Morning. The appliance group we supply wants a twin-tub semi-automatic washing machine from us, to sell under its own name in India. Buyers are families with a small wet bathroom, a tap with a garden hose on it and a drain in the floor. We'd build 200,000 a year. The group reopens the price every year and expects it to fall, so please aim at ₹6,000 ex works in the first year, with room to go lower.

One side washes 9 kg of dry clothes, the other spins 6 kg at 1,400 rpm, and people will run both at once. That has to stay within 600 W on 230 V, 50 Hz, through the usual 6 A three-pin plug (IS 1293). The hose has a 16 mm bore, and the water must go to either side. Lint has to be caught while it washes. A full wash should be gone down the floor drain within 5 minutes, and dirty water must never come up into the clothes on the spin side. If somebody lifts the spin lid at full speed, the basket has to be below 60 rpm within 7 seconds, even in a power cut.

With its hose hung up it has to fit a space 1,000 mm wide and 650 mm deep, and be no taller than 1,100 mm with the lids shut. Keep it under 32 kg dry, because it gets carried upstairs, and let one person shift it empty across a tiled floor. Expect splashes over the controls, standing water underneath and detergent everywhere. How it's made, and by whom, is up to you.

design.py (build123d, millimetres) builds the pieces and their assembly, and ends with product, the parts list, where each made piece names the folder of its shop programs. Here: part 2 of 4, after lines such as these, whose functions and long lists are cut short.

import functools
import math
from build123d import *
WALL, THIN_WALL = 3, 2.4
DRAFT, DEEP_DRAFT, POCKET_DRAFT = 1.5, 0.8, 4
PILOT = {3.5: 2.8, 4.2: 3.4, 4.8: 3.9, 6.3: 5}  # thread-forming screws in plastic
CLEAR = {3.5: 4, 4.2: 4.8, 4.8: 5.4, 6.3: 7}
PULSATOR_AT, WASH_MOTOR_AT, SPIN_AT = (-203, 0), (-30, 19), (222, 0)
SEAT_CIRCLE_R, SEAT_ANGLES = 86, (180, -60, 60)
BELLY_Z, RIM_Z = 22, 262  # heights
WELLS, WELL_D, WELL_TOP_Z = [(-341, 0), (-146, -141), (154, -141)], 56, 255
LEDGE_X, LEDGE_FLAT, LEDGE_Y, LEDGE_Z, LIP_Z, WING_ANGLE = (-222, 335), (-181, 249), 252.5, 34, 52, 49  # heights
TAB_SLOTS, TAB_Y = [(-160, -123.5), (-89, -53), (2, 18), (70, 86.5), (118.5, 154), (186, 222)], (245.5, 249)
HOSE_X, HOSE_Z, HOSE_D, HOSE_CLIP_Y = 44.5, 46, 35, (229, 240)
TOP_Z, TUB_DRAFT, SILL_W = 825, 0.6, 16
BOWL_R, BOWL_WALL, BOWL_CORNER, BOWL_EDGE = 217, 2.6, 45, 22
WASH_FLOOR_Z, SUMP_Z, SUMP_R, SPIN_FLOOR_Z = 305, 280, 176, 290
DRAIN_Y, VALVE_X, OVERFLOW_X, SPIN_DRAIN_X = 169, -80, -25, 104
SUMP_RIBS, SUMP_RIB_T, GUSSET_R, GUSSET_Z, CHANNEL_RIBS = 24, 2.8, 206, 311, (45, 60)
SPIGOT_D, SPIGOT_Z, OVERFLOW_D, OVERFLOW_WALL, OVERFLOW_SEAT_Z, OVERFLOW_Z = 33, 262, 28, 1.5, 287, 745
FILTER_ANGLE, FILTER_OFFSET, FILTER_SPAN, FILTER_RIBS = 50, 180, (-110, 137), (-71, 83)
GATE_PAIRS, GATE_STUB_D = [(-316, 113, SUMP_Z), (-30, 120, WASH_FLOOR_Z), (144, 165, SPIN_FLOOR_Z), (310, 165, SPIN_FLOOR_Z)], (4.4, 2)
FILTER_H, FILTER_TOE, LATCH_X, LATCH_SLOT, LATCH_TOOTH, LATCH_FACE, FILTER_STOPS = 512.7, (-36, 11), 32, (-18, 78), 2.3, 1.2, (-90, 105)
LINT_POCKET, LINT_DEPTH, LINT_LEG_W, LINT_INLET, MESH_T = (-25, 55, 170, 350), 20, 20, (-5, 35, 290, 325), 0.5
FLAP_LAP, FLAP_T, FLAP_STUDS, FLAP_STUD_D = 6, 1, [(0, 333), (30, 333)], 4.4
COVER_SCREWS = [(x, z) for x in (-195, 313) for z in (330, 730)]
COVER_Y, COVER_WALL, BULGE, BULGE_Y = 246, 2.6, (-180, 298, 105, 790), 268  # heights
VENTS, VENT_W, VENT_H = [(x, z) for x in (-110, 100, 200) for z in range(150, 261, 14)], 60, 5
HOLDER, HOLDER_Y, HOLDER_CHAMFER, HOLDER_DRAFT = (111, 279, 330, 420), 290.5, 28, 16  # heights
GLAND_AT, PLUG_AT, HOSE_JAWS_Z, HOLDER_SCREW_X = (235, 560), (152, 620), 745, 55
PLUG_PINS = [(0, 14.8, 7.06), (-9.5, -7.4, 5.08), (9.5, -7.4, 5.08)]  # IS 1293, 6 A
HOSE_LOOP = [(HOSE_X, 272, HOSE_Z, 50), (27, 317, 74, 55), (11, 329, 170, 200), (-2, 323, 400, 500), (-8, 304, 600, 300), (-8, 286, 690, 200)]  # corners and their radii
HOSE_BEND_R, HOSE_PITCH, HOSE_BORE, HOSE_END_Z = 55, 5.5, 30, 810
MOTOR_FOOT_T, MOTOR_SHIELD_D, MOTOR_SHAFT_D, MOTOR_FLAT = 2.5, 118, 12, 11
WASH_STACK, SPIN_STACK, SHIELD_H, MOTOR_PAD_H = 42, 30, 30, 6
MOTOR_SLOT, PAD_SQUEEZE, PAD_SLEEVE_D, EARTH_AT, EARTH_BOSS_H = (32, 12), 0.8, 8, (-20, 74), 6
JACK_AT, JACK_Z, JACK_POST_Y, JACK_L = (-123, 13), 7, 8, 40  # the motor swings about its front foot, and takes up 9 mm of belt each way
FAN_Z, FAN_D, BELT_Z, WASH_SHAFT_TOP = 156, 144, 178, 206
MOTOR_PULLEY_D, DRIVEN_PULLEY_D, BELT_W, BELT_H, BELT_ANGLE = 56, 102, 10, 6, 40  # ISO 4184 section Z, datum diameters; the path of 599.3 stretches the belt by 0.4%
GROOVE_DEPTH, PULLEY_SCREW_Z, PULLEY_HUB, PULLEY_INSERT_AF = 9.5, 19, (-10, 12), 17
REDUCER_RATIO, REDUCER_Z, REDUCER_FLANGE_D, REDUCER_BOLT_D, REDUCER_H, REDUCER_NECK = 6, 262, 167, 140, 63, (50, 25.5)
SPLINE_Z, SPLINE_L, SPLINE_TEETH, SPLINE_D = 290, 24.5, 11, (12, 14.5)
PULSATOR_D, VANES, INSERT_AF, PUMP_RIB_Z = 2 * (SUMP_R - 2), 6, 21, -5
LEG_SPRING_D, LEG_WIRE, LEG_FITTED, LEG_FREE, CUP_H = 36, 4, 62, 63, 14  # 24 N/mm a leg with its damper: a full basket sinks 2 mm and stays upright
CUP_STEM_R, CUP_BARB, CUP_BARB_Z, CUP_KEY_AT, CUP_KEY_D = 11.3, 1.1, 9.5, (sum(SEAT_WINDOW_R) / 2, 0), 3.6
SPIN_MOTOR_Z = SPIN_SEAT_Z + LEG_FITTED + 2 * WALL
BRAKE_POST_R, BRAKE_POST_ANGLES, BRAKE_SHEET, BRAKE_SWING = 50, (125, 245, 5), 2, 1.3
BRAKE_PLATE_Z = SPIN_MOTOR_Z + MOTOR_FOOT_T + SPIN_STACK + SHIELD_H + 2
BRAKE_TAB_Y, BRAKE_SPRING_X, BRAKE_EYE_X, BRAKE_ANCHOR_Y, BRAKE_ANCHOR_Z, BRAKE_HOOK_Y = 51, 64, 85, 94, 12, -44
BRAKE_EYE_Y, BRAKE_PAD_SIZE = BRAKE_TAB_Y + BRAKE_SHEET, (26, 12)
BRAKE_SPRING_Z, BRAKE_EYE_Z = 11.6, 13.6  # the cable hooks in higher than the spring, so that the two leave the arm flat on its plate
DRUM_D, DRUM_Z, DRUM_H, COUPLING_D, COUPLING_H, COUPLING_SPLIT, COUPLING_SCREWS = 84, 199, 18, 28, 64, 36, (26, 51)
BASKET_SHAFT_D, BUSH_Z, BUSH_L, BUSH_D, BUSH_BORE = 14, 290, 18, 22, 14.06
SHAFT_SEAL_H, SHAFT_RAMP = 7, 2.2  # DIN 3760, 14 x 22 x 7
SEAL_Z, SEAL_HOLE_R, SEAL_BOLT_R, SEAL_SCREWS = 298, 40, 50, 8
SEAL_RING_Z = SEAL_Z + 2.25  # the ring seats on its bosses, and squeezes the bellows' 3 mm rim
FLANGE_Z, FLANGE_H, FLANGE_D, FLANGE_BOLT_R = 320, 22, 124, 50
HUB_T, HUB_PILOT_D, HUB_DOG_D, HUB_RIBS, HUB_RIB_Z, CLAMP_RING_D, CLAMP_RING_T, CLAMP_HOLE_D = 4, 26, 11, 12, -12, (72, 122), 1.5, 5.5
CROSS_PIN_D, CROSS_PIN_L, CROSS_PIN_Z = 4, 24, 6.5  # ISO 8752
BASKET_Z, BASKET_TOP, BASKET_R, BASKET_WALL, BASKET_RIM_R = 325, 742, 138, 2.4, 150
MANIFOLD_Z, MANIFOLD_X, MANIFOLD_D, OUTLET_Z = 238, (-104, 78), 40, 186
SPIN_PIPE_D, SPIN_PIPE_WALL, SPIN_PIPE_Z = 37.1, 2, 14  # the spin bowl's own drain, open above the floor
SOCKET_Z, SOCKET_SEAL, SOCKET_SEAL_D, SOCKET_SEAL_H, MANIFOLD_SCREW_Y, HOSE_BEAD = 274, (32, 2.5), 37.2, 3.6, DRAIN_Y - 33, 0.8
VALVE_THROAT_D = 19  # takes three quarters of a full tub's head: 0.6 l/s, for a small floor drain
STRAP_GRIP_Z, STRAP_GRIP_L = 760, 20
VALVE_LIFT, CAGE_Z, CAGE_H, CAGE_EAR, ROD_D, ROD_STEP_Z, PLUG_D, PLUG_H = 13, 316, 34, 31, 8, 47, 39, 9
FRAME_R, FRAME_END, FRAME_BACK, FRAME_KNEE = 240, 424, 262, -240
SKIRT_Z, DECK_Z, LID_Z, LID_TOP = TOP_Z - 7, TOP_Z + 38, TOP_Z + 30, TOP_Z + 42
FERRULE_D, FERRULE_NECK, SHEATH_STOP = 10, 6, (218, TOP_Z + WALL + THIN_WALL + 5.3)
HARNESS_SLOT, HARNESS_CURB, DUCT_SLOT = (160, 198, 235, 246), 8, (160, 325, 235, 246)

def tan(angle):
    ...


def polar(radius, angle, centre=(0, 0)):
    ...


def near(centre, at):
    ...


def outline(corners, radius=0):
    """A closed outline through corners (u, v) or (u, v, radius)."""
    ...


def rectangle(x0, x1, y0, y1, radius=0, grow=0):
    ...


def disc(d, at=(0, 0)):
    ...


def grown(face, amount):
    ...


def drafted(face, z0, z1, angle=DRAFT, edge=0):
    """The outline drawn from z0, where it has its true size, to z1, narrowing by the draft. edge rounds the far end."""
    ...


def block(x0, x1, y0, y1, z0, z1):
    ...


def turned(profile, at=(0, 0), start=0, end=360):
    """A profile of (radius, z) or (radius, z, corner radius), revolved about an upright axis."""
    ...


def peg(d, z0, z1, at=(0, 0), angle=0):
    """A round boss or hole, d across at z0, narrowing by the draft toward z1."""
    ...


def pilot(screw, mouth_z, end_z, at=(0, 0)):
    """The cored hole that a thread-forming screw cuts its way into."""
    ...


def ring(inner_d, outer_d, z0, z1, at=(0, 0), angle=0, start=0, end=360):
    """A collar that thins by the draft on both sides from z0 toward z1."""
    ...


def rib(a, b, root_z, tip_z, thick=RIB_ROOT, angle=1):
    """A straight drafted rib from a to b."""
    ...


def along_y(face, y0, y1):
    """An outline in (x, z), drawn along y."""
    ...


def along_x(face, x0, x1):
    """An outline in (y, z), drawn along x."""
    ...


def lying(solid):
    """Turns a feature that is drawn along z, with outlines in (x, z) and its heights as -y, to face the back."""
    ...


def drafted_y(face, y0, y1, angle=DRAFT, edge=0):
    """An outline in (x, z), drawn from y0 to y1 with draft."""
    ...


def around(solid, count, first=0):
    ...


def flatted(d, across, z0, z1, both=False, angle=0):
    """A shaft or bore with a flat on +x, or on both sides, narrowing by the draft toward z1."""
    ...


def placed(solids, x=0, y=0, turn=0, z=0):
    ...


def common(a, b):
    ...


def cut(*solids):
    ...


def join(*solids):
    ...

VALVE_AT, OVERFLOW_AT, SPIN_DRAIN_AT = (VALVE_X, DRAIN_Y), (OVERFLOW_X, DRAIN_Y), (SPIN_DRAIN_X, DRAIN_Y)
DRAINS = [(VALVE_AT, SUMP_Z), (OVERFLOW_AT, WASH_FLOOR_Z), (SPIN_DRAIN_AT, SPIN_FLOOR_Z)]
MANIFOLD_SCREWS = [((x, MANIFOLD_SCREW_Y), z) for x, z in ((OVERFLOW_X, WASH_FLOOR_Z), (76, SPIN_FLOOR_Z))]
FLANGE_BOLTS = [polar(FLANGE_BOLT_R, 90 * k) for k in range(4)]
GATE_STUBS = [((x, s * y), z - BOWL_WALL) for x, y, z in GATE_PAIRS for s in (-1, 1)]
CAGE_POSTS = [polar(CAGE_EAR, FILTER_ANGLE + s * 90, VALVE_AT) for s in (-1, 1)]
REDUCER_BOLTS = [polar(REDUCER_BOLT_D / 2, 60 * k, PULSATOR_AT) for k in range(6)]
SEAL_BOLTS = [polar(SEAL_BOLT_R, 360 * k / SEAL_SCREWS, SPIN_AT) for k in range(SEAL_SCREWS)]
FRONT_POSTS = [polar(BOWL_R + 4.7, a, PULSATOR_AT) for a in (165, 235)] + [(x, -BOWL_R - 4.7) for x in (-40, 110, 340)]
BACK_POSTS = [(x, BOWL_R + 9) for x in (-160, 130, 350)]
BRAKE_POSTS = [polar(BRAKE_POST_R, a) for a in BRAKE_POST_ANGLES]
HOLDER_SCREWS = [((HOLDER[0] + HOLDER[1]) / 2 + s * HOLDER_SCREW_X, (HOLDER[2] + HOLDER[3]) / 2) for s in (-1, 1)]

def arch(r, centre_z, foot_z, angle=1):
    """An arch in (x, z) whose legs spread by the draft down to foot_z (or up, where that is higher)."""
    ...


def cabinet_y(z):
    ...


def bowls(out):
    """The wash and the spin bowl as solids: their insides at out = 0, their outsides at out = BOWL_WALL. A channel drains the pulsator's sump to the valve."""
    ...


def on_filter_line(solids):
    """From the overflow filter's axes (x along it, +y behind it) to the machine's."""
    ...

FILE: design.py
def spigot(root_z):
    """A drain's spigot, with a lead-in for its O-ring and four ribs that keep the ring in its socket."""
    r = SPIGOT_D / 2
    return [turned([(0, root_z), (r + (root_z - SPIGOT_Z) * tan(0.5), root_z), (r, SPIGOT_Z + 1.5), (r - 0.8, SPIGOT_Z), (0, SPIGOT_Z)]),
            *around(rib((r - 1, 0), (r + 3, 0), root_z, SOCKET_Z + 0.3, 2, 0.6), 4, 45)]


def sump_ribs():
    """They run from the reducer's neck through its bosses, and up the sump's wall as gussets. Two end at the drain channel, which braces the wall there."""
    start, tip = REDUCER_NECK[0] / 2 + 1, REDUCER_Z + 0.5
    blade = rib((start, 0), (GUSSET_R + 1, 0), GUSSET_Z, tip, SUMP_RIB_T, 0.5)
    gusset, short = (common(blade, along_y(outline([(0, tip), (foot, tip), (head, GUSSET_Z), (0, GUSSET_Z)]), -WALL, WALL))[0]
                     for foot, head in ((SUMP_R + WALL, GUSSET_R), (SUMP_R - 8, SUMP_R - 6)))
    angles = [360 * k / SUMP_RIBS for k in range(SUMP_RIBS)]
    return [(short if a in CHANNEL_RIBS else gusset).rotate(Axis.Z, a) for a in angles]


def make_twin_tub():
    under_sump, under_spin, neck = SUMP_Z - 1, SPIN_FLOOR_Z - 1, REDUCER_NECK[0]
    with BuildPart() as tub:
        with BuildSketch(Plane.XY.offset(TOP_Z)):
            add(grown(frame_plan(), -WALL - 0.7))
            add(rectangle(*DUCT_SLOT, 5), mode=Mode.SUBTRACT)
        extrude(amount=WALL)
        join(*[s for bowl in bowls(BOWL_WALL) for s in common(bowl, block(-500, 500, -300, 300, 0, TOP_Z + 1))])
        # Ribs, bosses and spigots under the floors
        join(*placed(sump_ribs(), *PULSATOR_AT),
             *placed(around(rib((SEAL_HOLE_R + 4, 0), (140, 0), under_spin, under_spin - 12, 2), 8, 22.5), *SPIN_AT),
             *[ring(d - 2, d + 2, under_sump, REDUCER_Z + 4, PULSATOR_AT, 1) for d in (176, 240)],
             *[ring(d - 2, d + 2, under_spin, under_spin - 11, SPIN_AT, 1) for d in (160, 250)],
             peg(neck + 6, under_sump, REDUCER_Z, PULSATOR_AT, 0.6), *[peg(9.6, under_sump, REDUCER_Z, at, 1) for at in REDUCER_BOLTS],
             *[peg(9.6, z, WELL_TOP_Z + WALL, at, 0.6) for at, z in zip(WELLS, (under_sump, under_sump, under_spin))],
             *[peg(9.6, z - 1, SOCKET_Z, at, 0.6) for at, z in MANIFOLD_SCREWS], *[s for at, z in DRAINS for s in placed(spigot(z - 1), *at)])
        # The stubs that its eight gates leave
        join(*[turned([(0, z + 1), (GATE_STUB_D[0] / 2, z + 1), (GATE_STUB_D[1] / 2, WELL_TOP_Z + WALL), (0, WELL_TOP_Z + WALL)], at) for at, z in GATE_STUBS])
        cut(*bowls(0))
        # Seats and posts on the floors and on the flange
        join(ring(2 * SEAL_HOLE_R, 2 * SEAL_HOLE_R + 7, under_spin, SEAL_Z, SPIN_AT, 1), *[peg(8.6, under_spin, SEAL_RING_Z, at, 1) for at in SEAL_BOLTS],
             *[peg(8.6, WASH_FLOOR_Z - 1, CAGE_Z, at, 1) for at in CAGE_POSTS],
             *on_filter_line([rib((x - 12, y), (x + 12, y), WASH_FLOOR_Z - 1, WASH_FLOOR_Z + high, thick, lean) for x in (FILTER_RIBS[0] + 13.2, FILTER_RIBS[1] - 13.2)
                              for y, high, thick, lean in ((-2.2, 4, 4.6, 18), (THIN_WALL + 1.3, 10, 2.2, 1))]),
             *[peg(9, TOP_Z + 1, LID_Z - WALL, at, 0.6) for at in FRONT_POSTS + BACK_POSTS])
        cut(peg(neck + 0.5, REDUCER_Z, SUMP_Z + 1, PULSATOR_AT, 0.5), peg(neck + 2, REDUCER_Z, REDUCER_Z + 3, PULSATOR_AT, 20),
            peg(2 * SEAL_HOLE_R - 0.4, SPIN_FLOOR_Z + 1, SPIN_FLOOR_Z - 4, SPIN_AT, 1),
            *[peg(SPIGOT_D - (6.4 if at == OVERFLOW_AT else 4.4), z + 0.5, SPIGOT_Z + (THIN_WALL if at == VALVE_AT else 0), at, 0.5) for at, z in DRAINS],
            peg(VALVE_THROAT_D, SPIGOT_Z + WALL, SPIGOT_Z, VALVE_AT, 0.5), *[pilot(4.8, SOCKET_Z, z - 1.8, at) for at, z in MANIFOLD_SCREWS],
            peg(OVERFLOW_D + 0.23, WASH_FLOOR_Z + 0.5, OVERFLOW_SEAT_Z, OVERFLOW_AT, 0.5),
            *[pilot(4.8, REDUCER_Z, SUMP_Z - BOWL_WALL, at) for at in REDUCER_BOLTS],
            *[pilot(4.8, WELL_TOP_Z + WALL, z - 1, at) for at, z in zip(WELLS, (under_sump, under_sump, under_spin))],
            *[pilot(4.2, SEAL_RING_Z, under_spin + 0.5, at) for at in SEAL_BOLTS],
            *[pilot(4.2, CAGE_Z, WASH_FLOOR_Z - 0.6, at) for at in CAGE_POSTS], *[pilot(4.2, LID_Z - WALL, TOP_Z + WALL, at) for at in FRONT_POSTS + BACK_POSTS])
    return tub.part


def make_overflow_pipe():
    """It is spin-welded into its tapered seat from its upper end."""
    with BuildPart() as pipe:
        with BuildSketch():
            Circle(OVERFLOW_D / 2)
            Circle(OVERFLOW_D / 2 - OVERFLOW_WALL, mode=Mode.SUBTRACT)
        extrude(amount=OVERFLOW_Z - OVERFLOW_SEAT_Z)
    return pipe.part


LINT_X, LINT_Y, LINT_ENDS = sum(LINT_POCKET[:2]) / 2, sum(LINT_POCKET[2:]) / 2, list(zip(LINT_POCKET[2:], (-1, 1)))


def make_overflow_filter():
    """The panel across the bowl's corner: x along it, y up from the floor, z = 0 its face, +z toward the washing.
    The corner behind it is the duct from the pulsator's pumping ribs to the lint filter. Pressing its tab down frees its latch, and it tips forward and lifts out."""
    (x0, x1), high, level, back = FILTER_SPAN, FILTER_H, OVERFLOW_Z - WASH_FLOOR_Z, 1 - THIN_WALL
    bar, (toe0, toe1) = high - THIN_WALL / 2, FILTER_TOE
    with BuildPart() as panel:
        with BuildSketch():
            add([outline([(x0, 0, 36), (x1, 0, 32), (x1 + 5.6, high, 3), (x0 - 6.5, high, 3)]), rectangle(toe0, toe1, -6, 1)])
        extrude(amount=-THIN_WALL)
        with BuildSketch():  # overflow slots at the head, the slot that frees the latch's bar, the lint filter's inlet and the slots for its legs
            with Locations(*[(sum(FILTER_RIBS) / 2, y) for y in (level - 20, level + 23)]):
                with GridLocations(9, 1, 15, 1):
                    SlotOverall(34, 4, rotation=90)
            add([rectangle(*LATCH_SLOT, high - THIN_WALL - 5, high - THIN_WALL, 2), rectangle(*LINT_INLET, 3)])
            add([rectangle(LINT_X - LINT_LEG_W / 2 - 0.3, LINT_X + LINT_LEG_W / 2 + 0.3, *sorted((y + s * 0.1, y - s * 3.2))) for y, s in LINT_ENDS])
        extrude(amount=-THIN_WALL, mode=Mode.SUBTRACT)
        join(*[rib((x, 8), (x, high - 0.5), back, -THIN_WALL - 20, 1.9, 0.6) for x in FILTER_RIBS],
             *[rib((FILTER_RIBS[0], y), (FILTER_RIBS[1], y), back, -THIN_WALL - 8, 1.8) for y in (125, 380)],
             *[peg(FLAP_STUD_D, -1, LINT_DEPTH - 3, at, 0.5) for at in FLAP_STUDS])  # they reach to the mesh, so that the flap is captive
        # The toe roofs the drain channel up to the pulsator's rim
        join(rib((toe0, -4.8), (toe1, -4.8), 0, 12).cut(Solid.make_cylinder(SUMP_R - 0.3, 10, Plane((0, -10, FILTER_OFFSET), z_dir=(0, 1, 0)))))
        # The latch: a springy bar with a tab, and a tooth that catches behind the top frame's skirt
        join(rib((FILTER_RIBS[0], bar), (FILTER_RIBS[1], bar), -THIN_WALL, -9, THIN_WALL, 0.6), rib((LATCH_X - 13, bar), (LATCH_X + 13, bar), 0, 16, THIN_WALL, 0.6),
             along_x(outline([(bar, LATCH_FACE), (high + LATCH_TOOTH, LATCH_FACE), (high + LATCH_TOOTH, -THIN_WALL), (bar, -8.5)]), LATCH_X - 8, LATCH_X + 8))
        with BuildSketch():  # the five water levels
            with Locations(*[(-55, level - 45 - 55 * k) for k in range(5)]):
                Rectangle(26, 2)
        extrude(amount=-0.5, mode=Mode.SUBTRACT)
    return panel.part


def lint_plan(grow):
    return rectangle(*LINT_POCKET, 6, grow)


def lint_slits():
    """They free a leg in each end wall."""
    return [drafted(rectangle(x - 0.9, x + 0.9, y - 4, y + 4), 0, LINT_DEPTH - 6, 1) for x in (LINT_X - LINT_LEG_W / 2 - 0.9, LINT_X + LINT_LEG_W / 2 + 0.9) for y, _ in LINT_ENDS]


def make_lint_filter():
    """A slotted pocket that lies on the overflow filter, in its axes. A barbed leg at each end catches behind the panel; pressing the upper one frees it for emptying."""
    behind = -THIN_WALL - 0.1
    with BuildPart() as pocket:
        add(drafted(lint_plan(0), 0, LINT_DEPTH, DRAFT, 4))
        cut(drafted(lint_plan(-2), 0, LINT_DEPTH - 2, DRAFT, 2), *lint_slits())
        join(*[along_x(outline([(y - s * 2, 0), (y, 0), (y, behind), (y + s * 0.7, behind), (y + s * 0.7, behind - 0.8), (y - s * 0.6, behind - 4), (y - s * 1.85, behind - 4)]),
                       LINT_X - LINT_LEG_W / 2, LINT_X + LINT_LEG_W / 2) for y, s in LINT_ENDS])
        with BuildSketch(Plane.XY.offset(LINT_DEPTH - 3)):
            with Locations((LINT_X, LINT_Y)):
                with GridLocations(32, 5, 2, 31):
                    Rectangle(26, 3)
        extrude(amount=4, mode=Mode.SUBTRACT)
    return pocket.part


def mesh_corners():
    """The mesh fills the flat of the pocket's floor."""
    (x0, x1, y0, y1), edge = LINT_POCKET, 4.6
    return [(x0 + edge, y0 + edge, 2), (x1 - edge, y0 + edge, 2), (x1 - edge, y1 - edge, 2), (x0 + edge, y1 - edge, 2)]


def make_lint_mesh():
    """It is welded in behind the pocket's slots."""
    with BuildPart() as mesh:
        with BuildSketch():
            add(outline(mesh_corners()))
        extrude(amount=MESH_T)
    return mesh.part


def flap_corners():
    x0, x1, y0, _ = LINT_INLET
    top = FLAP_STUDS[0][1] + FLAP_LAP
    return [(x0 - FLAP_LAP, y0 - FLAP_LAP, 3), (x1 + FLAP_LAP, y0 - FLAP_LAP, 3), (x1 + FLAP_LAP, top, 3), (x0 - FLAP_LAP, top, 3)]


FLAP_HOLE_D = FLAP_STUD_D - 0.6


def make_lint_flap():
    """It hangs over the inlet, lets the pumped water into the pocket and keeps the lint there."""
    with BuildPart() as flap:
        with BuildSketch():
            add(outline(flap_corners()))
            with Locations(*FLAP_STUDS):
                Circle(FLAP_HOLE_D / 2, mode=Mode.SUBTRACT)
        extrude(amount=FLAP_T)
    return flap.part


# ---------------------------------------------------------------- Drain
def manifold_pipe(inset, x0, x1):
    r = lambda x: MANIFOLD_D / 2 - inset + (x - MANIFOLD_X[0]) * tan(0.55)
    return Solid.make_cone(r(x0), r(x1), x1 - x0, Plane((x0, 0, 0), z_dir=(1, 0, 0)))


def manifold_bore(past):
    return manifold_pipe(THIN_WALL, MANIFOLD_X[0] + THIN_WALL, MANIFOLD_X[1] + past)


def manifold_turrets(inset):
    """The two screw towers as solids: their outsides at inset 0."""
    return [peg(16 - 2 * inset, 0, SOCKET_Z - MANIFOLD_Z - inset, (x, y - DRAIN_Y), 0.8) for (x, y), _ in MANIFOLD_SCREWS]


def make_manifold():
    """A pipe along x with two sockets that go over the tub's spigots on O-rings, two screw towers, and the beaded outlet for the hose."""
    top, outlet, stem = SOCKET_Z - MANIFOLD_Z, OUTLET_Z - MANIFOLD_Z, HOSE_BORE / 2 + 0.3
    sockets = [(x, 0) for (x, _), _ in DRAINS[:2]]
    with BuildPart() as manifold:
        add(manifold_pipe(0, *MANIFOLD_X))
        join(Solid.make_cone(MANIFOLD_D / 2, 0, 0.6, Plane((MANIFOLD_X[0], 0, 0), z_dir=(-1, 0, 0))), *[peg(SOCKET_SEAL_D + 4.4, 0, top, at, 0.5) for at in sockets],
             *manifold_turrets(0), *[rib((x, y - DRAIN_Y), (x, -15), 0, top - 6, WALL, 0.6) for (x, y), _ in MANIFOLD_SCREWS],
             turned([(0, 0), (stem, 0), (stem, outlet + 7), (stem + HOSE_BEAD, outlet + 6), (stem + HOSE_BEAD, outlet + 5), (stem - 0.7, outlet), (0, outlet)], (HOSE_X, 0)))
        cut(manifold_bore(1), peg(HOSE_BORE - 4, outlet, 0, (HOSE_X, 0), 0.5), *[peg(SPIGOT_D + 1, top, 0, at, 0.5) for at in sockets],
            *[peg(SOCKET_SEAL_D, top, top - SOCKET_SEAL_H, at, 0.5) for at in sockets], *[peg(SOCKET_SEAL_D + 1, top, top - 0.8, at, 35) for at in sockets],
            *manifold_turrets(THIN_WALL), *[peg(CLEAR[4.8], top - WALL, top, (x, y - DRAIN_Y)) for (x, y), _ in MANIFOLD_SCREWS])
    return manifold.part


def make_manifold_cap():
    """It is spin-welded into the pipe's open end."""
    r = MANIFOLD_D / 2 + (MANIFOLD_X[1] - MANIFOLD_X[0]) * tan(0.55)
    plug = r - THIN_WALL - 0.05
    with BuildPart() as cap:
        with BuildSketch(Plane.XZ):
            add(outline([(0, THIN_WALL), (r, THIN_WALL, 0.8), (r, 0), (plug, 0), (plug - 0.12, -6.5), (plug - 0.6, -7), (plug - 2, -7), (plug - 2.2, 0), (0, 0)]))
        revolve(axis=Axis.Z)
    return cap.part


def make_spin_drain_pipe():
    """It is spin-welded over the spin bowl's spigot from below, and passes through the base."""
    return coil(SPIN_PIPE_D, SPIN_PIPE_WALL, SOCKET_Z - SPIN_PIPE_Z)


def make_valve_plug():
    """z = 0 is its seat. The lip bends by 0.4 before the body comes down; the rod's head snaps into the groove."""
    r, neck = PLUG_D / 2, ROD_D / 2 - 0.2
    with BuildPart() as plug:
        with BuildSketch(Plane.XZ):
            add(outline([(0, -3), (11, -3), (13.5, 0), (15.6, 0), (15.8, 1.6), (r - 0.6, -0.4), (r, 0.4), (16.2, 3.6), (8.5, 4.5), (8, PLUG_H),
                         (neck, PLUG_H), (neck, 4), (neck + 0.9, 4), (neck + 0.9, 3), (neck - 0.2, 1), (0, 1)]))
        revolve(axis=Axis.Z)
    return plug.part


ROD_TOP = CAGE_Z - SUMP_Z + CAGE_H + 12


def rod_bores(past=0.5):
    spread = 2 * past * tan(0.55)
    return [peg(4 + spread, ROD_TOP + past, ROD_STEP_Z, angle=0.55), peg(5.3 + spread, 1 - past, ROD_STEP_Z, angle=0.55)]


def make_valve_rod():
    """A tube with a head for the plug and a collar for the spring; the strap's knot sits under the step in its bore. z = 0 is the valve's seat."""
    r, collar = ROD_D / 2, PLUG_H + THIN_WALL
    with BuildPart() as rod:
        with BuildSketch(Plane.XZ):
            add(outline([(0, 1), (r - 0.4, 1), (r + 0.7, 3), (r + 0.7, 4), (r, 4), (r, PLUG_H), (13, PLUG_H + 0.35), (13, collar - 0.13), (r + 0.3, collar + 0.2),
                         (r + 0.3, ROD_TOP - 0.5), (r - 0.2, ROD_TOP), (0, ROD_TOP)]))
        revolve(axis=Axis.Z)
        cut(*rod_bores())
    return rod.part


def make_valve_cage():
    """A bell on two ears, over the channel. It guides the rod, with 0.5 of play at the narrow end of its bore, and seats the spring."""
    with BuildPart() as cage:
        add(peg(46, 0, CAGE_H, angle=2))
        with BuildSketch():
            SlotCenterToCenter(2 * CAGE_EAR, 12)
        extrude(amount=WALL)
        cut(peg(46 - 2 * THIN_WALL, 0, CAGE_H - THIN_WALL, angle=2))
        join(peg(ROD_D + 5.8, CAGE_H - 1, CAGE_H - 14, angle=1))
        cut(peg(ROD_D + 1.4, CAGE_H - 14, CAGE_H, angle=0.6), *[peg(CLEAR[4.2], 0, WALL, (s * CAGE_EAR, 0)) for s in (-1, 1)])
    return cage.part


def coil(outer, wire, length):
    with BuildPart() as spring:
        with BuildSketch():
            Circle(outer / 2)
            Circle(outer / 2 - wire, mode=Mode.SUBTRACT)
        extrude(amount=length)
    return spring.part


VALVE_SPRING = dict(outer=22, wire=1.4, length=CAGE_Z + CAGE_H - SUMP_Z - PLUG_H - 2 * THIN_WALL)


def make_valve_spring():
    return coil(**VALVE_SPRING)


def make_strap_grip():
    """It joins the strap's two ends and sets its length."""
    with BuildPart() as grip:
        add(turned([(1.1, 0), (4, 0, 1), (4, STRAP_GRIP_L, 1), (1.1, STRAP_GRIP_L)]))
    return grip.part


def hose_path():
    corners = [(HOSE_X, DRAIN_Y, HOSE_Z, HOSE_BEND_R), *HOSE_LOOP]
    with BuildLine() as path:
        FilletPolyline((HOSE_X, DRAIN_Y, OUTLET_Z + 24), *[c[:3] for c in corners], (*corners[-1][:2], HOSE_END_Z), radius=[c[3] for c in corners])
    return path.wire()


def make_drain_hose():
    """Corrugated, with a plain cuff at each end."""
    path, cuff = hose_path(), 30
    length = path.length
    steps = 4 * round((length - 2 * cuff) / HOSE_PITCH / 2)
    spots = [0, *[(cuff + (length - 2 * cuff) * k / steps) / length for k in range(steps + 1)], 1]
    planes = [Plane(path @ u, x_dir=Vector(1, 0, 0) - (way := path % u) * way.X, z_dir=way) for u in spots]
    sizes = [HOSE_D, *[HOSE_D - 2.6 * (k % 2) for k in range(steps + 1)], HOSE_D]
    with BuildPart() as hose:
        add(Solid.make_loft([Wire.make_circle(d / 2 - 0.2, plane) for d, plane in zip(sizes, planes)], ruled=True))
        cut(Solid.make_loft([Wire.make_circle(HOSE_BORE / 2, plane) for plane in (planes[0], *planes[1:-1:4], planes[-1])], ruled=True))
    return hose.part


def make_hose_clip():
    with BuildPart() as clip:
        add(ring(HOSE_D - 1, HOSE_D + 1.5, 0, 10))
        join(*[block(HOSE_D / 2 + 0.2, HOSE_D / 2 + 11, y - 0.5, y + 0.5, 2, 8) for y in (-4, 4)])
    return clip.part


# ---------------------------------------------------------------- Rear cover and cord holder
def bulge(inset):
    return drafted_y(rectangle(*BULGE, 30, (2 + inset) * tan(20) - inset * 1.06), COVER_Y + COVER_WALL - 2 - inset, BULGE_Y - inset, 20, 5 - inset)


def louvres():
    """A blade behind each vent: it rises inward, and leads splashes out again."""
    wall = BULGE_Y - COVER_WALL
    blade = outline([(wall + 0.6, -VENT_H / 2), (wall - 5.4, VENT_H / 2), (wall - 7.4, VENT_H / 2 - 0.1), (wall - 7.4, VENT_H / 2 - 0.7), (wall + 0.6, -VENT_H / 2 - 2.4)])
    return [along_x(blade, x - VENT_W / 2, x + VENT_W / 2).translate((0, 0, z)) for x, z in VENTS]


def make_rear_cover():
    foot, face, top = LEDGE_Z + WALL, COVER_Y + COVER_WALL, SKIRT_Z - 0.5
    (x0, x1), (f0, f1) = (LEDGE_X[0] + WALL + 1, LEDGE_X[1] - WALL - 1), (LEDGE_FLAT[0] + 2.2, LEDGE_FLAT[1] - 2.2)
    w0, w1, shoulder = LEDGE_X[0] - 1.5, LEDGE_X[1] + 1.5, RIM_Z + 0.5
    plate = outline([(f0, foot), (f1, foot), (x1, foot + (x1 - f1) * tan(WING_ANGLE)), (x1, shoulder), (w1, shoulder), (w1, top), (w0, top), (w0, shoulder),
                     (x0, shoulder), (x0, foot + (f0 - x0) * tan(WING_ANGLE))])
    clear_of_cabinet = along_x(outline([(cabinet_y(RIM_Z) + 0.4, RIM_Z), (cabinet_y(TOP_Z) + 0.4, TOP_Z), (200, TOP_Z), (200, RIM_Z)]), -300, 400)
    jaw_x = HOSE_LOOP[-1][0]
    with BuildPart() as cover:
        add(along_y(plate, COVER_Y, face))
        join(bulge(0), *[block(a + 4, b - 4, COVER_Y, face, LEDGE_Z - 3, foot + 1) for a, b in TAB_SLOTS],
             *[drafted_y(rectangle(a, a + COVER_WALL, shoulder, SKIRT_Z - 1), COVER_Y + 1, 220, 0.6).cut(clear_of_cabinet) for a in (w0, w1 - COVER_WALL)],
             drafted_y(rectangle(w0, w1, top - 2, top), face - 1, FRAME_BACK - WALL - 1, 1))  # a lip closes the gap to the top frame's skirt
        cut(bulge(COVER_WALL), along_y(arch(HOSE_D / 2 + 1, HOSE_Z, 20), 240, 255).translate((HOSE_X, 0, 0)))
        # Jaws for the hose's end, bosses for the cord holder and sockets to park the plug
        inside = COVER_WALL - 0.5 - BULGE_Y
        join(*[drafted_y(rectangle(jaw_x + s * (HOSE_D / 2 + 0.8) - 1.5, jaw_x + s * (HOSE_D / 2 + 0.8) + 1.5, HOSE_JAWS_Z - 15, HOSE_JAWS_Z + 15), BULGE_Y - 1,
                         BULGE_Y + 28, 0.6) for s in (-1, 1)],
             *[lying(peg(8.6, inside, 14 - BULGE_Y, at, 1)) for at in HOLDER_SCREWS],
             *[lying(peg(d + 4, inside, 9 - BULGE_Y, (PLUG_AT[0] + x, PLUG_AT[1] + z), 1)) for x, z, d in PLUG_PINS])
        vents = [block(x - VENT_W / 2, x + VENT_W / 2, BULGE_Y - 4, BULGE_Y + 1, z - VENT_H / 2, z + VENT_H / 2) for x, z in VENTS]
        cut(*vents, lying(peg(12.3, -BULGE_Y - 1, 4 - BULGE_Y, GLAND_AT)), *[lying(pilot(4.2, -BULGE_Y, 15 - BULGE_Y, at)) for at in HOLDER_SCREWS],
            *[lying(peg(d - 0.09, -BULGE_Y, 10 - BULGE_Y, (PLUG_AT[0] + x, PLUG_AT[1] + z))) for x, z, d in PLUG_PINS],
            *[lying(peg(CLEAR[4.2], -face - 1, 1 - COVER_Y, at)) for at in COVER_SCREWS])
        join(*louvres())
    return cover.part


def holder_form(inset):
    """The cord's pouch as a solid body; +y is down, and its room is open at the top."""
    x, y, high = (HOLDER[1] - HOLDER[0]) / 2 - inset, (HOLDER[3] - HOLDER[2]) / 2 - inset, HOLDER_Y - BULGE_Y
    mouth, c = -y - 8 * inset, HOLDER_CHAMFER - 0.6 * inset
    pouch = drafted(outline([(-x, mouth), (x, mouth), (x, y - c), (x - c, y), (c - x, y), (-x, y - c)], 10 - inset), 0, high - inset, HOLDER_DRAFT)
    return pouch.cut(*[peg(12 + 2 * inset, high + 1, THIN_WALL - inset, (s * HOLDER_SCREW_X, 0), 2) for s in (-1, 1)])


def make_cord_holder():
    """A pouch for the coiled cord; z = 0 lies on the cover."""
    with BuildPart() as holder:
        add(holder_form(0))
        cut(holder_form(THIN_WALL), *[peg(CLEAR[4.2], -1, WALL, (s * HOLDER_SCREW_X, 0)) for s in (-1, 1)])
    return holder.part


# ---------------------------------------------------------------- Motors, bought
def stack_plan():
    return outline([(x * 62, y * 62) for x, y in ((1, 1), (-1, 1), (-1, -1), (1, -1))], 30)


def motor_frame(stack, slotted):
    """Foot plate with its earthing boss, vented end shields and tie bolts. z = 0 is the underside of the feet."""
    r, low, top = MOTOR_SHIELD_D / 2, MOTOR_FOOT_T + stack, MOTOR_FOOT_T + stack + SHIELD_H
    with BuildPart() as frame:
        with BuildSketch():
            add([stack_plan(), outline([polar(SEAT_CIRCLE_R + 30, a) for a in SEAT_ANGLES], 18)])
            add([disc(44 if slotted else 30, polar(SEAT_CIRCLE_R, a)) for a in SEAT_ANGLES] + [rectangle(EARTH_AT[0] - 6, EARTH_AT[0] + 6, 45, EARTH_AT[1] + 6, 5.9)])
            left, front, back = (polar(SEAT_CIRCLE_R, a) for a in SEAT_ANGLES)
            if slotted:
                add(disc(MOTOR_SLOT[1], front), mode=Mode.SUBTRACT)
                with Locations(Pos(*left) * Rot(0, 0, 60), back):
                    SlotOverall(*MOTOR_SLOT, mode=Mode.SUBTRACT)
            else:
                add([hole for at in (left, front, back) for hole in (disc(CLEAR[6.3], at), disc(CUP_KEY_D + 0.4, near(at, CUP_KEY_AT)))], mode=Mode.SUBTRACT)
        extrude(amount=MOTOR_FOOT_T)
        join(drafted(stack_plan(), low, low + 2, 0), turned([(0, low), (r, low), (r - 1, top, 5), (15, top), (14, top + 6), (0, top + 6)]),
             turned([(0, 1), (54, 1), (53, -19, 5), (14, -19), (13, -23), (0, -23)]), *around(peg(4, 0, low + 2, polar(68, 45)), 4),
             *around(peg(8, low + 2, low + 5, polar(68, 45)), 4),
             peg(9, 1, EARTH_BOSS_H, EARTH_AT))
        cut(turned([(12, top - 1.5), (r - 2.5, top - 1.5, 3.5), (r - 1.5, low - 1), (0, low - 1), (0, top - 14), (12, top - 14)]),
            turned([(12, -17.5), (51.5, -17.5, 3.5), (52.5, 3), (0, 3), (0, -7), (12, -7)]), peg(MOTOR_SHAFT_D + 0.06, -24, top + 7), peg(4, 0, EARTH_BOSS_H, EARTH_AT),
            *around(ring(48, 74, top - 2, top + 1, start=-28, end=28), 4, 45), *around(ring(48, 74, -20, -17, start=-28, end=28), 4, 45),
            *around(along_x(rectangle(-12, 12, low + 11, low + 17, 2.9), r - 6, r + 1), 8, 22.5))
    return frame.part


def motor_stator(stack):
    """The laminations with the ends of their windings."""
    low = MOTOR_FOOT_T + stack
    with BuildPart() as stator:
        with BuildSketch(Plane.XY.offset(MOTOR_FOOT_T)):
            add(stack_plan())
            Circle(34.4, mode=Mode.SUBTRACT)
            with PolarLocations(68, 4, 45):
                Circle(2.1, mode=Mode.SUBTRACT)
        extrude(amount=stack)
        join(turned([(37, low + 20, 5), (50, low + 20, 5), (50, -14, 5), (37, -14, 5)]))
    return stator.part


def motor_rotor(stack, flat_z, top):
    low, bearing = MOTOR_FOOT_T + stack, MOTOR_FOOT_T + stack + SHIELD_H - 14.3
    with BuildPart() as rotor:
        with BuildSketch(Plane.XZ):
            add(outline([(0, -22), (6, -22), (6, -6.7), (9, -6.7), (9, MOTOR_FOOT_T), (24, MOTOR_FOOT_T), (25, -3), (32, -3), (34, MOTOR_FOOT_T), (34, low),
                         (32, low + 6), (25, low + 6), (24, low), (9, low),
                         (9, bearing), (6, bearing), (6, top - 0.8), (5.2, top), (0, top)]))
        revolve(axis=Axis.Z)
        cut(block(MOTOR_FLAT - MOTOR_SHAFT_D / 2, 8, -8, 8, flat_z, top))
    return rotor.part


def make_wash_motor_frame():
    """Its front foot is the pivot; a tapped lug on its left foot takes the jack screw."""
    x, y = JACK_AT
    with BuildPart() as frame:
        add(motor_frame(WASH_STACK, slotted=True))
        join(block(x - 7, -SEAT_CIRCLE_R - 10, y - 13, y + 5, 0, MOTOR_FOOT_T), block(x - 7, x + 7, y - 5, y + 5, 0, 2 * JACK_Z))
        cut(along_y(disc(6, (x, JACK_Z)), y - 6, y + 6))
    return frame.part


def make_spin_motor_frame():
    top = BRAKE_PLATE_Z - SPIN_MOTOR_Z
    with BuildPart() as frame:
        add(motor_frame(SPIN_STACK, slotted=False))
        join(*[peg(11, top - 9, top, at) for at in BRAKE_POSTS])
        cut(*[peg(5, top - 10, top, at) for at in BRAKE_POSTS])
    return frame.part

# ---------------------------------------------------------------- Wash drive
def make_motor_pad():
    """Drawn free; the screw squeezes it to z = 0, as far as the steel sleeve in its bore allows. It is soaped, so that the foot slides while the belt is set."""
    bore = PAD_SLEEVE_D / 2 + 0.05
    with BuildPart() as pad:
        with BuildSketch(Plane.XZ):
            add(outline([(bore, -PAD_SQUEEZE), (13, -PAD_SQUEEZE, 1), (12.5, MOTOR_PAD_H, 1), (5.9, MOTOR_PAD_H), (5.8, MOTOR_PAD_H + 1.2), (bore, MOTOR_PAD_H + 1.2)]))
        revolve(axis=Axis.Z)
    return pad.part


def make_cooling_disc():
    high, r = BELT_Z - 10 - FAN_Z, FAN_D / 2
    with BuildPart() as fan:
        with BuildSketch(Plane.XZ):
            add(outline([(0, high), (r, high, 2.5), (r + 0.2, high - 8), (r - 1.8, high - 8), (r - 2.1, high - THIN_WALL), (9, high - THIN_WALL), (8.8, 0), (0, 0)]))
        revolve(axis=Axis.Z)
        join(*around(rib((24, 0), (r - 6, 0), high - 1, -2, 1.8), 12))
        cut(flatted(MOTOR_SHAFT_D + 0.15, MOTOR_FLAT + 0.15, 0, high))
    return fan.part


def groove_rim(datum_d):
    """The rim of a V-pulley, from its web over the top flange and round to its web again. z = 0 is the belt's plane."""
    r, depth = datum_d / 2 + 2, GROOVE_DEPTH
    root = BELT_W / 2 - depth * tan(BELT_ANGLE / 2)
    upper = [(r - depth - 2.9, 1.5), (r - depth - 2.7, root + 1.8), (r - 1, BELT_W / 2 + 2.2), (r, BELT_W / 2 + 2.2), (r, BELT_W / 2), (r - depth, root)]
    return upper + [(x, -z) for x, z in upper[::-1]]


def make_motor_pulley(bored=True):
    top = WASH_SHAFT_TOP - BELT_Z - 1
    with BuildPart() as pulley:
        with BuildSketch(Plane.XZ):
            add(outline([(0, top), (11.3, top, 0.8), (12, 1.5, 1), *groove_rim(MOTOR_PULLEY_D), (12, -1.5, 1), (11.7, -10, 0.8), (0, -10)]))
        revolve(axis=Axis.Z)
        if bored:
            cut(peg(MOTOR_SHAFT_D + 0.03, -10, top), along_x(disc(6, (0, PULLEY_SCREW_Z)), 0, 13))
    return pulley.part


def hexagon(across):
    return outline([polar(across / math.sqrt(3), 60 * k) for k in range(6)], 1.5)


def pulley_bore():
    return disc(10.06).intersect(rectangle(-4.03, 4.03, -6, 6)).face()


def make_pulley_insert():
    """It takes the shaft's flats, and the nut clamps it against the shaft's shoulder."""
    with BuildPart() as insert:
        with BuildSketch():
            add(hexagon(PULLEY_INSERT_AF))
            add(pulley_bore(), mode=Mode.SUBTRACT)
        extrude(amount=PULLEY_HUB[1] - PULLEY_HUB[0])
    return insert.part


def make_driven_pulley():
    foot, top = PULLEY_HUB
    with BuildPart() as pulley:
        with BuildSketch(Plane.XZ):
            add(outline([(0, top), (12.2, top), (12.5, 1.5), *groove_rim(DRIVEN_PULLEY_D), (12.5, -1.5), (12.2, foot), (0, foot)]))
        revolve(axis=Axis.Z)
        join(*[s for z in (4.5, -4.5) for s in around(rib((11, 0), (DRIVEN_PULLEY_D / 2 - 9.5, 0), 0, z, 2.2), 6, 30)])
        cut(drafted(hexagon(PULLEY_INSERT_AF), foot, top, 0), *around(peg(15, -2, 2, (27, 0)), 6))
    return pulley.part


def make_belt():
    """Its pulleys lie at the origin and on +x."""
    span, big, small = math.dist(PULSATOR_AT, WASH_MOTOR_AT), DRIVEN_PULLEY_D / 2, MOTOR_PULLEY_D / 2
    angle = math.degrees(math.acos((big - small) / span))
    a, b = polar(big, angle), polar(small, angle, (span, 0))
    inner = BELT_W / 2 - BELT_H * tan(BELT_ANGLE / 2)
    with BuildPart() as belt:
        with BuildLine() as path:
            RadiusArc((-big, 0), a, big, short_sagitta=True)
            Line(a, b)
            ThreePointArc(b, (span + small, 0), (b[0], -b[1]))
            Line((b[0], -b[1]), (a[0], -a[1]))
            RadiusArc((a[0], -a[1]), (-big, 0), big)
        with BuildSketch(Plane.XZ):
            add(outline([(-big - 2, BELT_W / 2), (-big - 2, -BELT_W / 2), (BELT_H - big - 2, -inner), (BELT_H - big - 2, inner)]))
        sweep(path=path.wire())
    return belt.part


def make_reducer_housing():
    """z = 0 is the flange's face on the tub."""
    neck, high = REDUCER_NECK[0] / 2, REDUCER_NECK[1]
    with BuildPart() as housing:
        with BuildSketch(Plane.XZ):
            add(outline([(8.03, high), (neck - 3, high), (neck, high - 6), (neck, 10), (neck - 2.2, 10), (neck - 2.2, 6), (neck, 6), (neck, 0), (REDUCER_FLANGE_D / 2, 0),
                         (REDUCER_FLANGE_D / 2, -4), (48, -4),
                         (46, -38, 5), (15, -42), (14, -REDUCER_H), (6.03, -REDUCER_H), (6.03, -36.2), (42, -36.2), (42, -5.8), (8.03, -5.8)]))
        revolve(axis=Axis.Z)
        join(*around(along_y(outline([(45, -3), (REDUCER_FLANGE_D / 2 - 3, -3), (45, -32)]), -1.2, 1.2), 6, 30))
        cut(*around(peg(CLEAR[4.8], -5, 1, (REDUCER_BOLT_D / 2, 0)), 6))
    return housing.part


def make_reducer_input():
    """The sun's shaft, with flats and a thread for the pulley."""
    shoulder = BELT_Z + 12 - REDUCER_Z
    with BuildPart() as shaft:
        with BuildSketch(Plane.XZ):
            add(outline([(0, -14.2), (8, -14.2), (8, -36), (6, -36), (6, shoulder), (4, shoulder), (4, shoulder - 33), (3.3, shoulder - 34), (0, shoulder - 34)]))
        revolve(axis=Axis.Z)
        join(flatted(10, 8, shoulder - 21, shoulder, both=True))
    return shaft.part


def spline(play=0):
    pitch, (root, tip) = 360 / SPLINE_TEETH, SPLINE_D
    return outline([polar(d / 2 + play, (k + part) * pitch) for k in range(SPLINE_TEETH) for d, part in ((root, -0.32), (tip, -0.14), (tip, 0.14), (root, 0.32))])


def make_reducer_output():
    """The planet carrier and its splined shaft."""
    foot = SPLINE_Z - REDUCER_Z
    with BuildPart() as shaft:
        with BuildSketch(Plane.XZ):
            add(outline([(0, foot), (8, foot), (8, -6), (38, -6), (38, -14), (0, -14)]))
        revolve(axis=Axis.Z)
        join(*around(peg(31, -30, -14, (24, 0)), 3), drafted(spline(), foot, foot + SPLINE_L - 0.5, 0))
        cut(peg(6, foot + 6, foot + SPLINE_L))
    return shaft.part


def insert_plan():
    return hexagon(INSERT_AF)


def make_pulsator_insert():
    with BuildPart() as insert:
        with BuildSketch():
            add(insert_plan())
            add(spline(0.06), mode=Mode.SUBTRACT)
        extrude(amount=SPLINE_L)
    return insert.part


def pulsator_form(inset):
    """The dish with its vanes, as a solid. z = 0 is the foot of the spline."""
    r, top, floor = PULSATOR_D / 2 - inset, SPLINE_L + WALL - inset, -inset
    dish = turned([(0, top), (34 - inset / 2, top, 4), (52 - inset / 2, 7 - inset, 15), (120, 6 - inset, 100), (r - 0.4, 14 - inset, 4 - inset), (r, floor), (0, floor)])
    ridge = outline([(40, floor), (r - 7, floor), (r - 7, 15 - inset), (r - 35, 38 - inset, 30), (40, top - 4)])
    vane = common(along_y(ridge, -30, 30), along_x(outline([(-19 + inset * 1.06, floor), (19 - inset * 1.06, floor), (3.5 - inset * 1.06, 42), (inset * 1.06 - 3.5, 42)]),
                                                   30, r))[0]
    return dish.fuse(*around(vane, VANES)).solid()


def hook_windows():
    """Openings under the three hooks that hold the pulsator's cap."""
    top = SPLINE_L + WALL
    window = turned([(24.02, top - 5), (26.6, top - 5), (26.4, top + 4.4), (24.2, top + 4.4)])
    return around(common(window, rib((18, 0), (30, 0), top - 5, top + 6, 12))[0], 3, 30)


def pulsator_ribs():
    """Six run from the hub to the rim under the vanes, six more between them. Below the dish they pump water to the lint filter."""
    r = PULSATOR_D / 2 - THIN_WALL / 2
    within = pulsator_form(THIN_WALL / 2).fuse(peg(2 * r - 2, PUMP_RIB_Z - 1, 0))
    edge = along_y(outline([(10, 0), (29, 0), (34, PUMP_RIB_Z), (r - 12, PUMP_RIB_Z), (r - 3, 0), (r + 1, 0), (r + 1, 45), (10, 45)]), -3, 3)
    blade = lambda start, root_z, turn: common(common(edge, rib((start, 0), (r + 0.5, 0), root_z, PUMP_RIB_Z - 1, 2.3, 0.5))[0].rotate(Axis.Z, turn), within)[0]
    return around(blade(11, 38, 0), VANES) + around(blade(36, 26, 180 / VANES), VANES)


def make_pulsator():
    top = SPLINE_L + WALL
    with BuildPart() as pulsator:
        add(pulsator_form(0))
        cut(pulsator_form(THIN_WALL))
        hook = turned([(22, top - 1), (24.1, top - 1), (24.2, top + 4.4), (24.85, top + 4.4), (24.75, top + 6.2), (23.8, top + 8), (22.25, top + 8)])
        join(drafted(grown(insert_plan(), 3), top - 1, 0, 0.6), *around(common(hook, rib((18, 0), (28, 0), top - 1, top + 9, 10))[0], 3, 30))
        join(*pulsator_ribs())
        holes = [peg(5, 0, 20, polar(radius, 30 + spread)) for radius, spreads in ((75, (-7, 7)), (98, (-14, -5, 5, 14)), (121, (-16, -5, 5, 16)),
                                                                                    (144, (-18, -11, -4, 4, 11, 18)))
                 for spread in spreads]
        cut(drafted(insert_plan(), 0, SPLINE_L, 0), peg(6.6, SPLINE_L - 1, top + 1), *hook_windows(), *[s for hole in holes for s in around(hole, VANES)])
    return pulsator.part


def make_pulsator_cap():
    """Its bead snaps over the pulsator's hooks."""
    with BuildPart() as cap:
        with BuildSketch(Plane.XZ):
            add(outline([(0, 16), (26.6, 13, 6), (27, 0), (25.1, 0), (24.35, 2.6), (24.35, 4.25), (25, 4.3), (24.75, 11, 4), (0, 13.9)]))
        revolve(axis=Axis.Z)
    return cap.part


# ---------------------------------------------------------------- Spin drive
def make_leg_cup():
    """The spring stands on its flange, the damper snaps over the barb on its spigot, and the pin on its back keeps it from turning."""
    r, barb = CUP_STEM_R, CUP_STEM_R + CUP_BARB
    with BuildPart() as cup:
        with BuildSketch(Plane.XZ):
            add(outline([(PILOT[6.3] / 2, 0), (20.4, 0), (20.5, WALL - 0.2), (LEG_SPRING_D / 2, WALL), (r, WALL), (r, CUP_BARB_Z), (barb, CUP_BARB_Z + 0.05),
                         (barb, CUP_BARB_Z + 0.8), (r - 0.4, CUP_H), (r - 2, CUP_H), (r - 2.2, WALL), (6.4, WALL), (6.2, CUP_H), (PILOT[6.3] / 2 + 0.13, CUP_H)]))
        revolve(axis=Axis.Z)
        join(*around(rib((5.5, 0), (r - 1.2, 0), WALL - 1, CUP_H - 2, 1.8), 6), peg(CUP_KEY_D, 0, 0.1 - MOTOR_FOOT_T, CUP_KEY_AT, 2))
    return cup.part


def make_leg_spring():
    return coil(LEG_SPRING_D, LEG_WIRE, LEG_FITTED)


def make_leg_damper():
    """A rubber sleeve that ties the two cups together, and whose belly rubs the coils. The spring's end coils close round its ends and lock them behind the barbs."""
    r, bore, groove, barb_z = LEG_SPRING_D / 2 - LEG_WIRE, CUP_STEM_R - 0.1, CUP_STEM_R + CUP_BARB, CUP_BARB_Z - WALL
    outside = [(r - 0.5, 0), (r + 0.1, 1.5), (r + 0.1, CUP_H - WALL), (r - 0.5, CUP_H), (r + 0.15, LEG_FITTED / 2)]
    inside = [(bore, 0), (bore, barb_z), (groove, barb_z + 0.05), (groove, barb_z + 0.8), (bore, CUP_H - WALL - 0.8)]
    both_ends = lambda half: half + [(x, LEG_FITTED - z) for x, z in half[::-1] if z < LEG_FITTED / 2]
    with BuildPart() as damper:
        with BuildSketch(Plane.XZ):
            add(outline(both_ends(outside) + both_ends(inside)[::-1]))
        revolve(axis=Axis.Z)
    return damper.part


def upright_tab(x0, x1, face_y, side, high):
    """A tab bent up from sheet that lies on z = 0. face_y is its outer face, and side points from the sheet toward it."""
    t, r = BRAKE_SHEET, BRAKE_SHEET
    root = face_y - side * (t + r)
    bent = along_x(outline([(root - side, 0, 0), (face_y, 0, r + t), (face_y, high, 0), (face_y - side * t, high, 0), (face_y - side * t, t, r), (root - side, t, 0)]),
                   x0, x1)
    return bent.fillet(t, bent.faces().sort_by(Axis.Z)[-1].edges().filter_by(Axis.Y))


BEND_SETBACK = 2 * BRAKE_SHEET
PLATE_TABS = [(BRAKE_EYE_X - 9, BRAKE_EYE_X + 9, BRAKE_ANCHOR_Y, 1, 20, [((BRAKE_EYE_X, BRAKE_ANCHOR_Z), 6.4)]),  # x0, x1, outer face, side, height, holes
              (BRAKE_SPRING_X - 9, BRAKE_SPRING_X + 9, BRAKE_HOOK_Y - BRAKE_SHEET, -1, 18.6, [((BRAKE_SPRING_X, BRAKE_SHEET + BRAKE_SPRING_Z), 3)])]
ARM_TABS = [(-38, 22, BRAKE_EYE_Y, 1, 20.6, []),
            (BRAKE_SPRING_X - 14, BRAKE_EYE_X + 7, BRAKE_EYE_Y, 1, 19.6, [((BRAKE_SPRING_X, BRAKE_SPRING_Z), 3), ((BRAKE_EYE_X, BRAKE_EYE_Z), 3.5)])]
PLATE_OUTLINE = [(-44, 56, 14), (-44, -30, 14), (-28, -60, 8), (10, -60, 14), (44, BRAKE_HOOK_Y + 2, 4), (81, BRAKE_HOOK_Y + 2, 3), (100, 40, 14),
                 (100, BRAKE_ANCHOR_Y - BEND_SETBACK, 3), (68, BRAKE_ANCHOR_Y - BEND_SETBACK, 3), (44, 56, 10)]
PLATE_HOLES = [((0, 0), 34), *[(at, 5.4) for at in BRAKE_POSTS]]
ARM_OUTLINE = [(-43, 22, 5), (20, 22, 20), (BRAKE_EYE_X + 12, 32, 5), (BRAKE_EYE_X + 12, BRAKE_EYE_Y - BEND_SETBACK, 2), (-43, BRAKE_EYE_Y - BEND_SETBACK, 2)]
ARM_HOLES = [(BRAKE_POSTS[0], 6.15)]


def pressing(corners, holes, tabs):
    with BuildPart() as part:
        with BuildSketch():
            add(outline(corners))
            add([disc(d, at) for at, d in holes], mode=Mode.SUBTRACT)
        extrude(amount=BRAKE_SHEET)
        join(*[upright_tab(*tab[:5]) for tab in tabs])
        cut(*[along_y(disc(d, at), y - 3, y + 3) for _, _, y, _, _, eyes in tabs for at, d in eyes])
    return part.part


def make_brake_plate():
    return pressing(PLATE_OUTLINE, PLATE_HOLES, PLATE_TABS)


def make_brake_arm():
    """It lies under the drum, and the flange that carries the pad runs on past the pivot. Drawn about the spin axis, pulled off the drum."""
    return pressing(ARM_OUTLINE, ARM_HOLES, ARM_TABS)


def make_brake_pad():
    """Its face fits the drum once the arm has swung in. Drawn about the spin axis; z = 0 is its underside."""
    pivot, (wide, high) = BRAKE_POSTS[0], BRAKE_PAD_SIZE
    drum = polar(BRAKE_POST_R, BRAKE_POST_ANGLES[0] + 180 + BRAKE_SWING, pivot)
    with BuildPart() as pad:
        add(drafted_y(rectangle(-wide / 2, wide / 2, 0, high, 1), BRAKE_TAB_Y, DRUM_D / 2 - 4))
        cut(peg(DRUM_D, 0, high, drum))
    return pad.part


# 92 N with the pad on, 296 N at the pad: 5 N m, which takes a full basket (0.16 kg m2) from 1400 to 60 rpm in 4.5 s
BRAKE_SPRING = dict(outer=14, wire=2, length=BRAKE_TAB_Y - BRAKE_HOOK_Y)


def make_brake_spring():
    return coil(**BRAKE_SPRING)


ADJUSTER_THREAD = (-10, 14)


def make_cable_adjuster():
    """A hollow M6 screw that the brake cable's sheath ends in; z = 0 is the outer face of the plate's tab."""
    tip, head = ADJUSTER_THREAD
    with BuildPart() as adjuster:
        add(turned([(1.8, tip), (2.5, tip), (3, tip + 0.5), (3, head), (4.5, head), (4.5, head + 8, 0.8), (2.6, head + 8), (2.6, head + 1), (1.8, head + 1)]))
    return adjuster.part


def make_sheath_ferrule():
    """It is crimped on the sheath's upper end. Its neck lies in the spin frame's cradle, and its mouth is flared for the wire. z = 0 is the middle of the neck."""
    r, neck, half = FERRULE_D / 2, FERRULE_NECK / 2, WALL / 2 + 0.1
    with BuildPart() as ferrule:
        add(turned([(r - 0.6, -6), (r, -6), (r, -half), (neck, -half), (neck, half), (r, half), (r, 10, 0.8), (2.6, 10), (2.6, 3), (1.8, 3), (1.8, -2.5, 6)]))
    return ferrule.part


def make_brake_wheel(bored=True):
    """Brake drum and coupling in one: the motor's shaft goes in from below, the basket's from above."""
    r, hub = DRUM_D / 2, COUPLING_D / 2
    drum = [(r, 0), (r, DRUM_H)] if bored else [(r + 0.6, 0), (r + 0.3, DRUM_H)]
    with BuildPart() as wheel:
        with BuildSketch(Plane.XZ):
            add(outline([(0, 0), (hub - 1.8, 0), (hub - 1.2, DRUM_H - 3.5, 1), (r - 3.8, DRUM_H - 3.5, 1), (r - 3, 0), *drum, (hub + 0.3, DRUM_H, 1.5),
                         (hub - 0.4, COUPLING_H, 0.8), (0, COUPLING_H)]))
        revolve(axis=Axis.Z)
        if bored:
            cut(peg(MOTOR_SHAFT_D + 0.03, 0, COUPLING_SPLIT), peg(BASKET_SHAFT_D + 0.03, COUPLING_SPLIT, COUPLING_H),
                *[along_x(disc(6, (0, z)), 0, hub + 1) for z in COUPLING_SCREWS])
    return wheel.part


SHAFT_Z = DRUM_Z + COUPLING_SPLIT
SHAFT_L, SHAFT_GROOVE = FLANGE_Z + FLANGE_H - SHAFT_Z, (COUPLING_SCREWS[1] - COUPLING_SPLIT - 3.5, 7, 12.4)  # the groove's start, width and diameter


def make_basket_shaft():
    """A ramp leads the seal's lip out of the groove as the shaft goes down through it."""
    r, (start, wide, d) = BASKET_SHAFT_D / 2, SHAFT_GROOVE
    with BuildPart() as shaft:
        with BuildSketch(Plane.XZ):
            add(outline([(0, 0), (r - 0.8, 0), (r, 0.8), (r, start), (d / 2, start), (d / 2, start + wide), (r, start + wide + SHAFT_RAMP),
                         (r, SHAFT_L - 0.8), (r - 0.8, SHAFT_L), (0, SHAFT_L)]))
        revolve(axis=Axis.Z)
        cut(along_x(disc(CROSS_PIN_D, (0, FLANGE_Z + CROSS_PIN_Z - SHAFT_Z)), -r - 1, r + 1))
    return shaft.part


def make_basket_flange(bored=True):
    """A pilot centres the basket. Four dogs pass through its floor, drive it, and take the screws' clamp."""
    r, face, top = FLANGE_D / 2, FLANGE_H, FLANGE_H + HUB_T
    with BuildPart() as flange:
        with BuildSketch(Plane.XZ):
            add(outline([(0, 0), (11.6, 0, 0.8), (12.2, face - 3.5, 1.5), (r - 0.15, face - 3.5, 0.8), (r, face), (0, face)]))
        revolve(axis=Axis.Z)
        join(*[peg(11.5, face - 1, face - 9, at, 2) for at in FLANGE_BOLTS], *around(rib((10, 0), (FLANGE_BOLT_R - 4, 0), face - 1, face - 8, 3.4, 2), 4),
             peg(HUB_PILOT_D, face, top, angle=2.5), *[peg(HUB_DOG_D, face, top, at, 2.5) for at in FLANGE_BOLTS])
        if bored:
            cut(peg(BASKET_SHAFT_D - 0.04, 0, top), along_x(disc(CROSS_PIN_D, (0, CROSS_PIN_Z)), -13, 13), *[peg(5, face - 9, top, at) for at in FLANGE_BOLTS])
    return flange.part


def make_clamp_ring():
    """It lies on the flange's dogs and holds the basket's floor down all round."""
    with BuildPart() as clamp:
        with BuildSketch():
            Circle(CLAMP_RING_D[1] / 2)
            Circle(CLAMP_RING_D[0] / 2, mode=Mode.SUBTRACT)
            with Locations(*FLANGE_BOLTS):
                Circle(CLAMP_HOLE_D / 2, mode=Mode.SUBTRACT)
        extrude(amount=CLAMP_RING_T)
    return clamp.part


def make_spin_bush():
    with BuildPart() as bush:
        with BuildSketch():
            Circle(BUSH_D / 2)
            Circle(BUSH_BORE / 2, mode=Mode.SUBTRACT)
        extrude(amount=BUSH_L)
    return bush.part


def make_shaft_seal():
    """Its sprung lip faces up, toward the water."""
    r, shaft, high = BUSH_D / 2, BASKET_SHAFT_D / 2, SHAFT_SEAL_H
    with BuildPart() as seal:
        add(turned([(shaft + 0.5, 0), (r, 0), (r, high), (r - 1.2, high), (r - 1.2, 1.5), (shaft + 1.4, 1.5), (shaft + 1.4, 4), (shaft + 2, 4.6), (shaft + 2, 6),
                    (shaft + 0.6, 6.4), (shaft - 0.3, 5), (shaft + 0.5, 3)]))
    return seal.part


def make_bellows():
    """A rim, one fold, and a sleeve that holds the shaft seal and the bush between a shoulder and a bead. z = 0 lies on the tub's collar."""
    grip, foot, top = BUSH_D / 2 - 0.35, BUSH_Z - SEAL_Z, BUSH_Z + BUSH_L + SHAFT_SEAL_H - SEAL_Z
    with BuildPart() as bellows:
        with BuildSketch(Plane.XZ):
            add(outline([(45, 0), (45, 3), (37, 3, 1), (36, 13, 4), (25.5, 13, 4), (24, foot + 2, 2), (grip + 3.4, foot + 2, 2), (grip + 3, top + 2, 1.5),
                         (grip - 1.2, top + 2), (grip - 1.2, top), (grip, top),
                         (grip, foot), (grip - 0.6, foot), (grip + 0.4, foot - 1.6), (grip + 3, foot - 1.6), (grip + 3.4, foot), (26, foot, 4), (27.4, 11, 2),
                         (34.1, 11, 2), (35.1, 0, 2)]))
        revolve(axis=Axis.Z)
    return bellows.part


def make_seal_ring():
    with BuildPart() as clamp:
        with BuildSketch():
            Circle(SEAL_BOLT_R + 7)
            Circle(SEAL_HOLE_R + 0.5, mode=Mode.SUBTRACT)
            with PolarLocations(SEAL_BOLT_R, SEAL_SCREWS, 180 / SEAL_SCREWS):
                Circle(CLEAR[4.2] / 2, mode=Mode.SUBTRACT)
        extrude(amount=WALL)
        join(ring(2 * SEAL_HOLE_R + 1.2, 2 * SEAL_HOLE_R + 6, WALL - 1, WALL + 6, angle=1))
    return clamp.part


BASKET_H, BASKET_DOME = BASKET_TOP - BASKET_Z, FLANGE_Z + FLANGE_H - BASKET_Z
BASKET_GATES = [polar(95, 180 / HUB_RIBS + 120 * k) for k in range(3)]  # three ribs swell where the melt comes in


def basket_form(inset):
    top = BASKET_H + inset
    return turned([(0, BASKET_DOME + inset), (66 + inset / 2, BASKET_DOME + inset, 4), (84 + inset / 2, inset, 4),
                   (BASKET_R - inset + inset * tan(0.7), inset, 12 - inset), (BASKET_R - inset + top * tan(0.7), top), (0, top)])
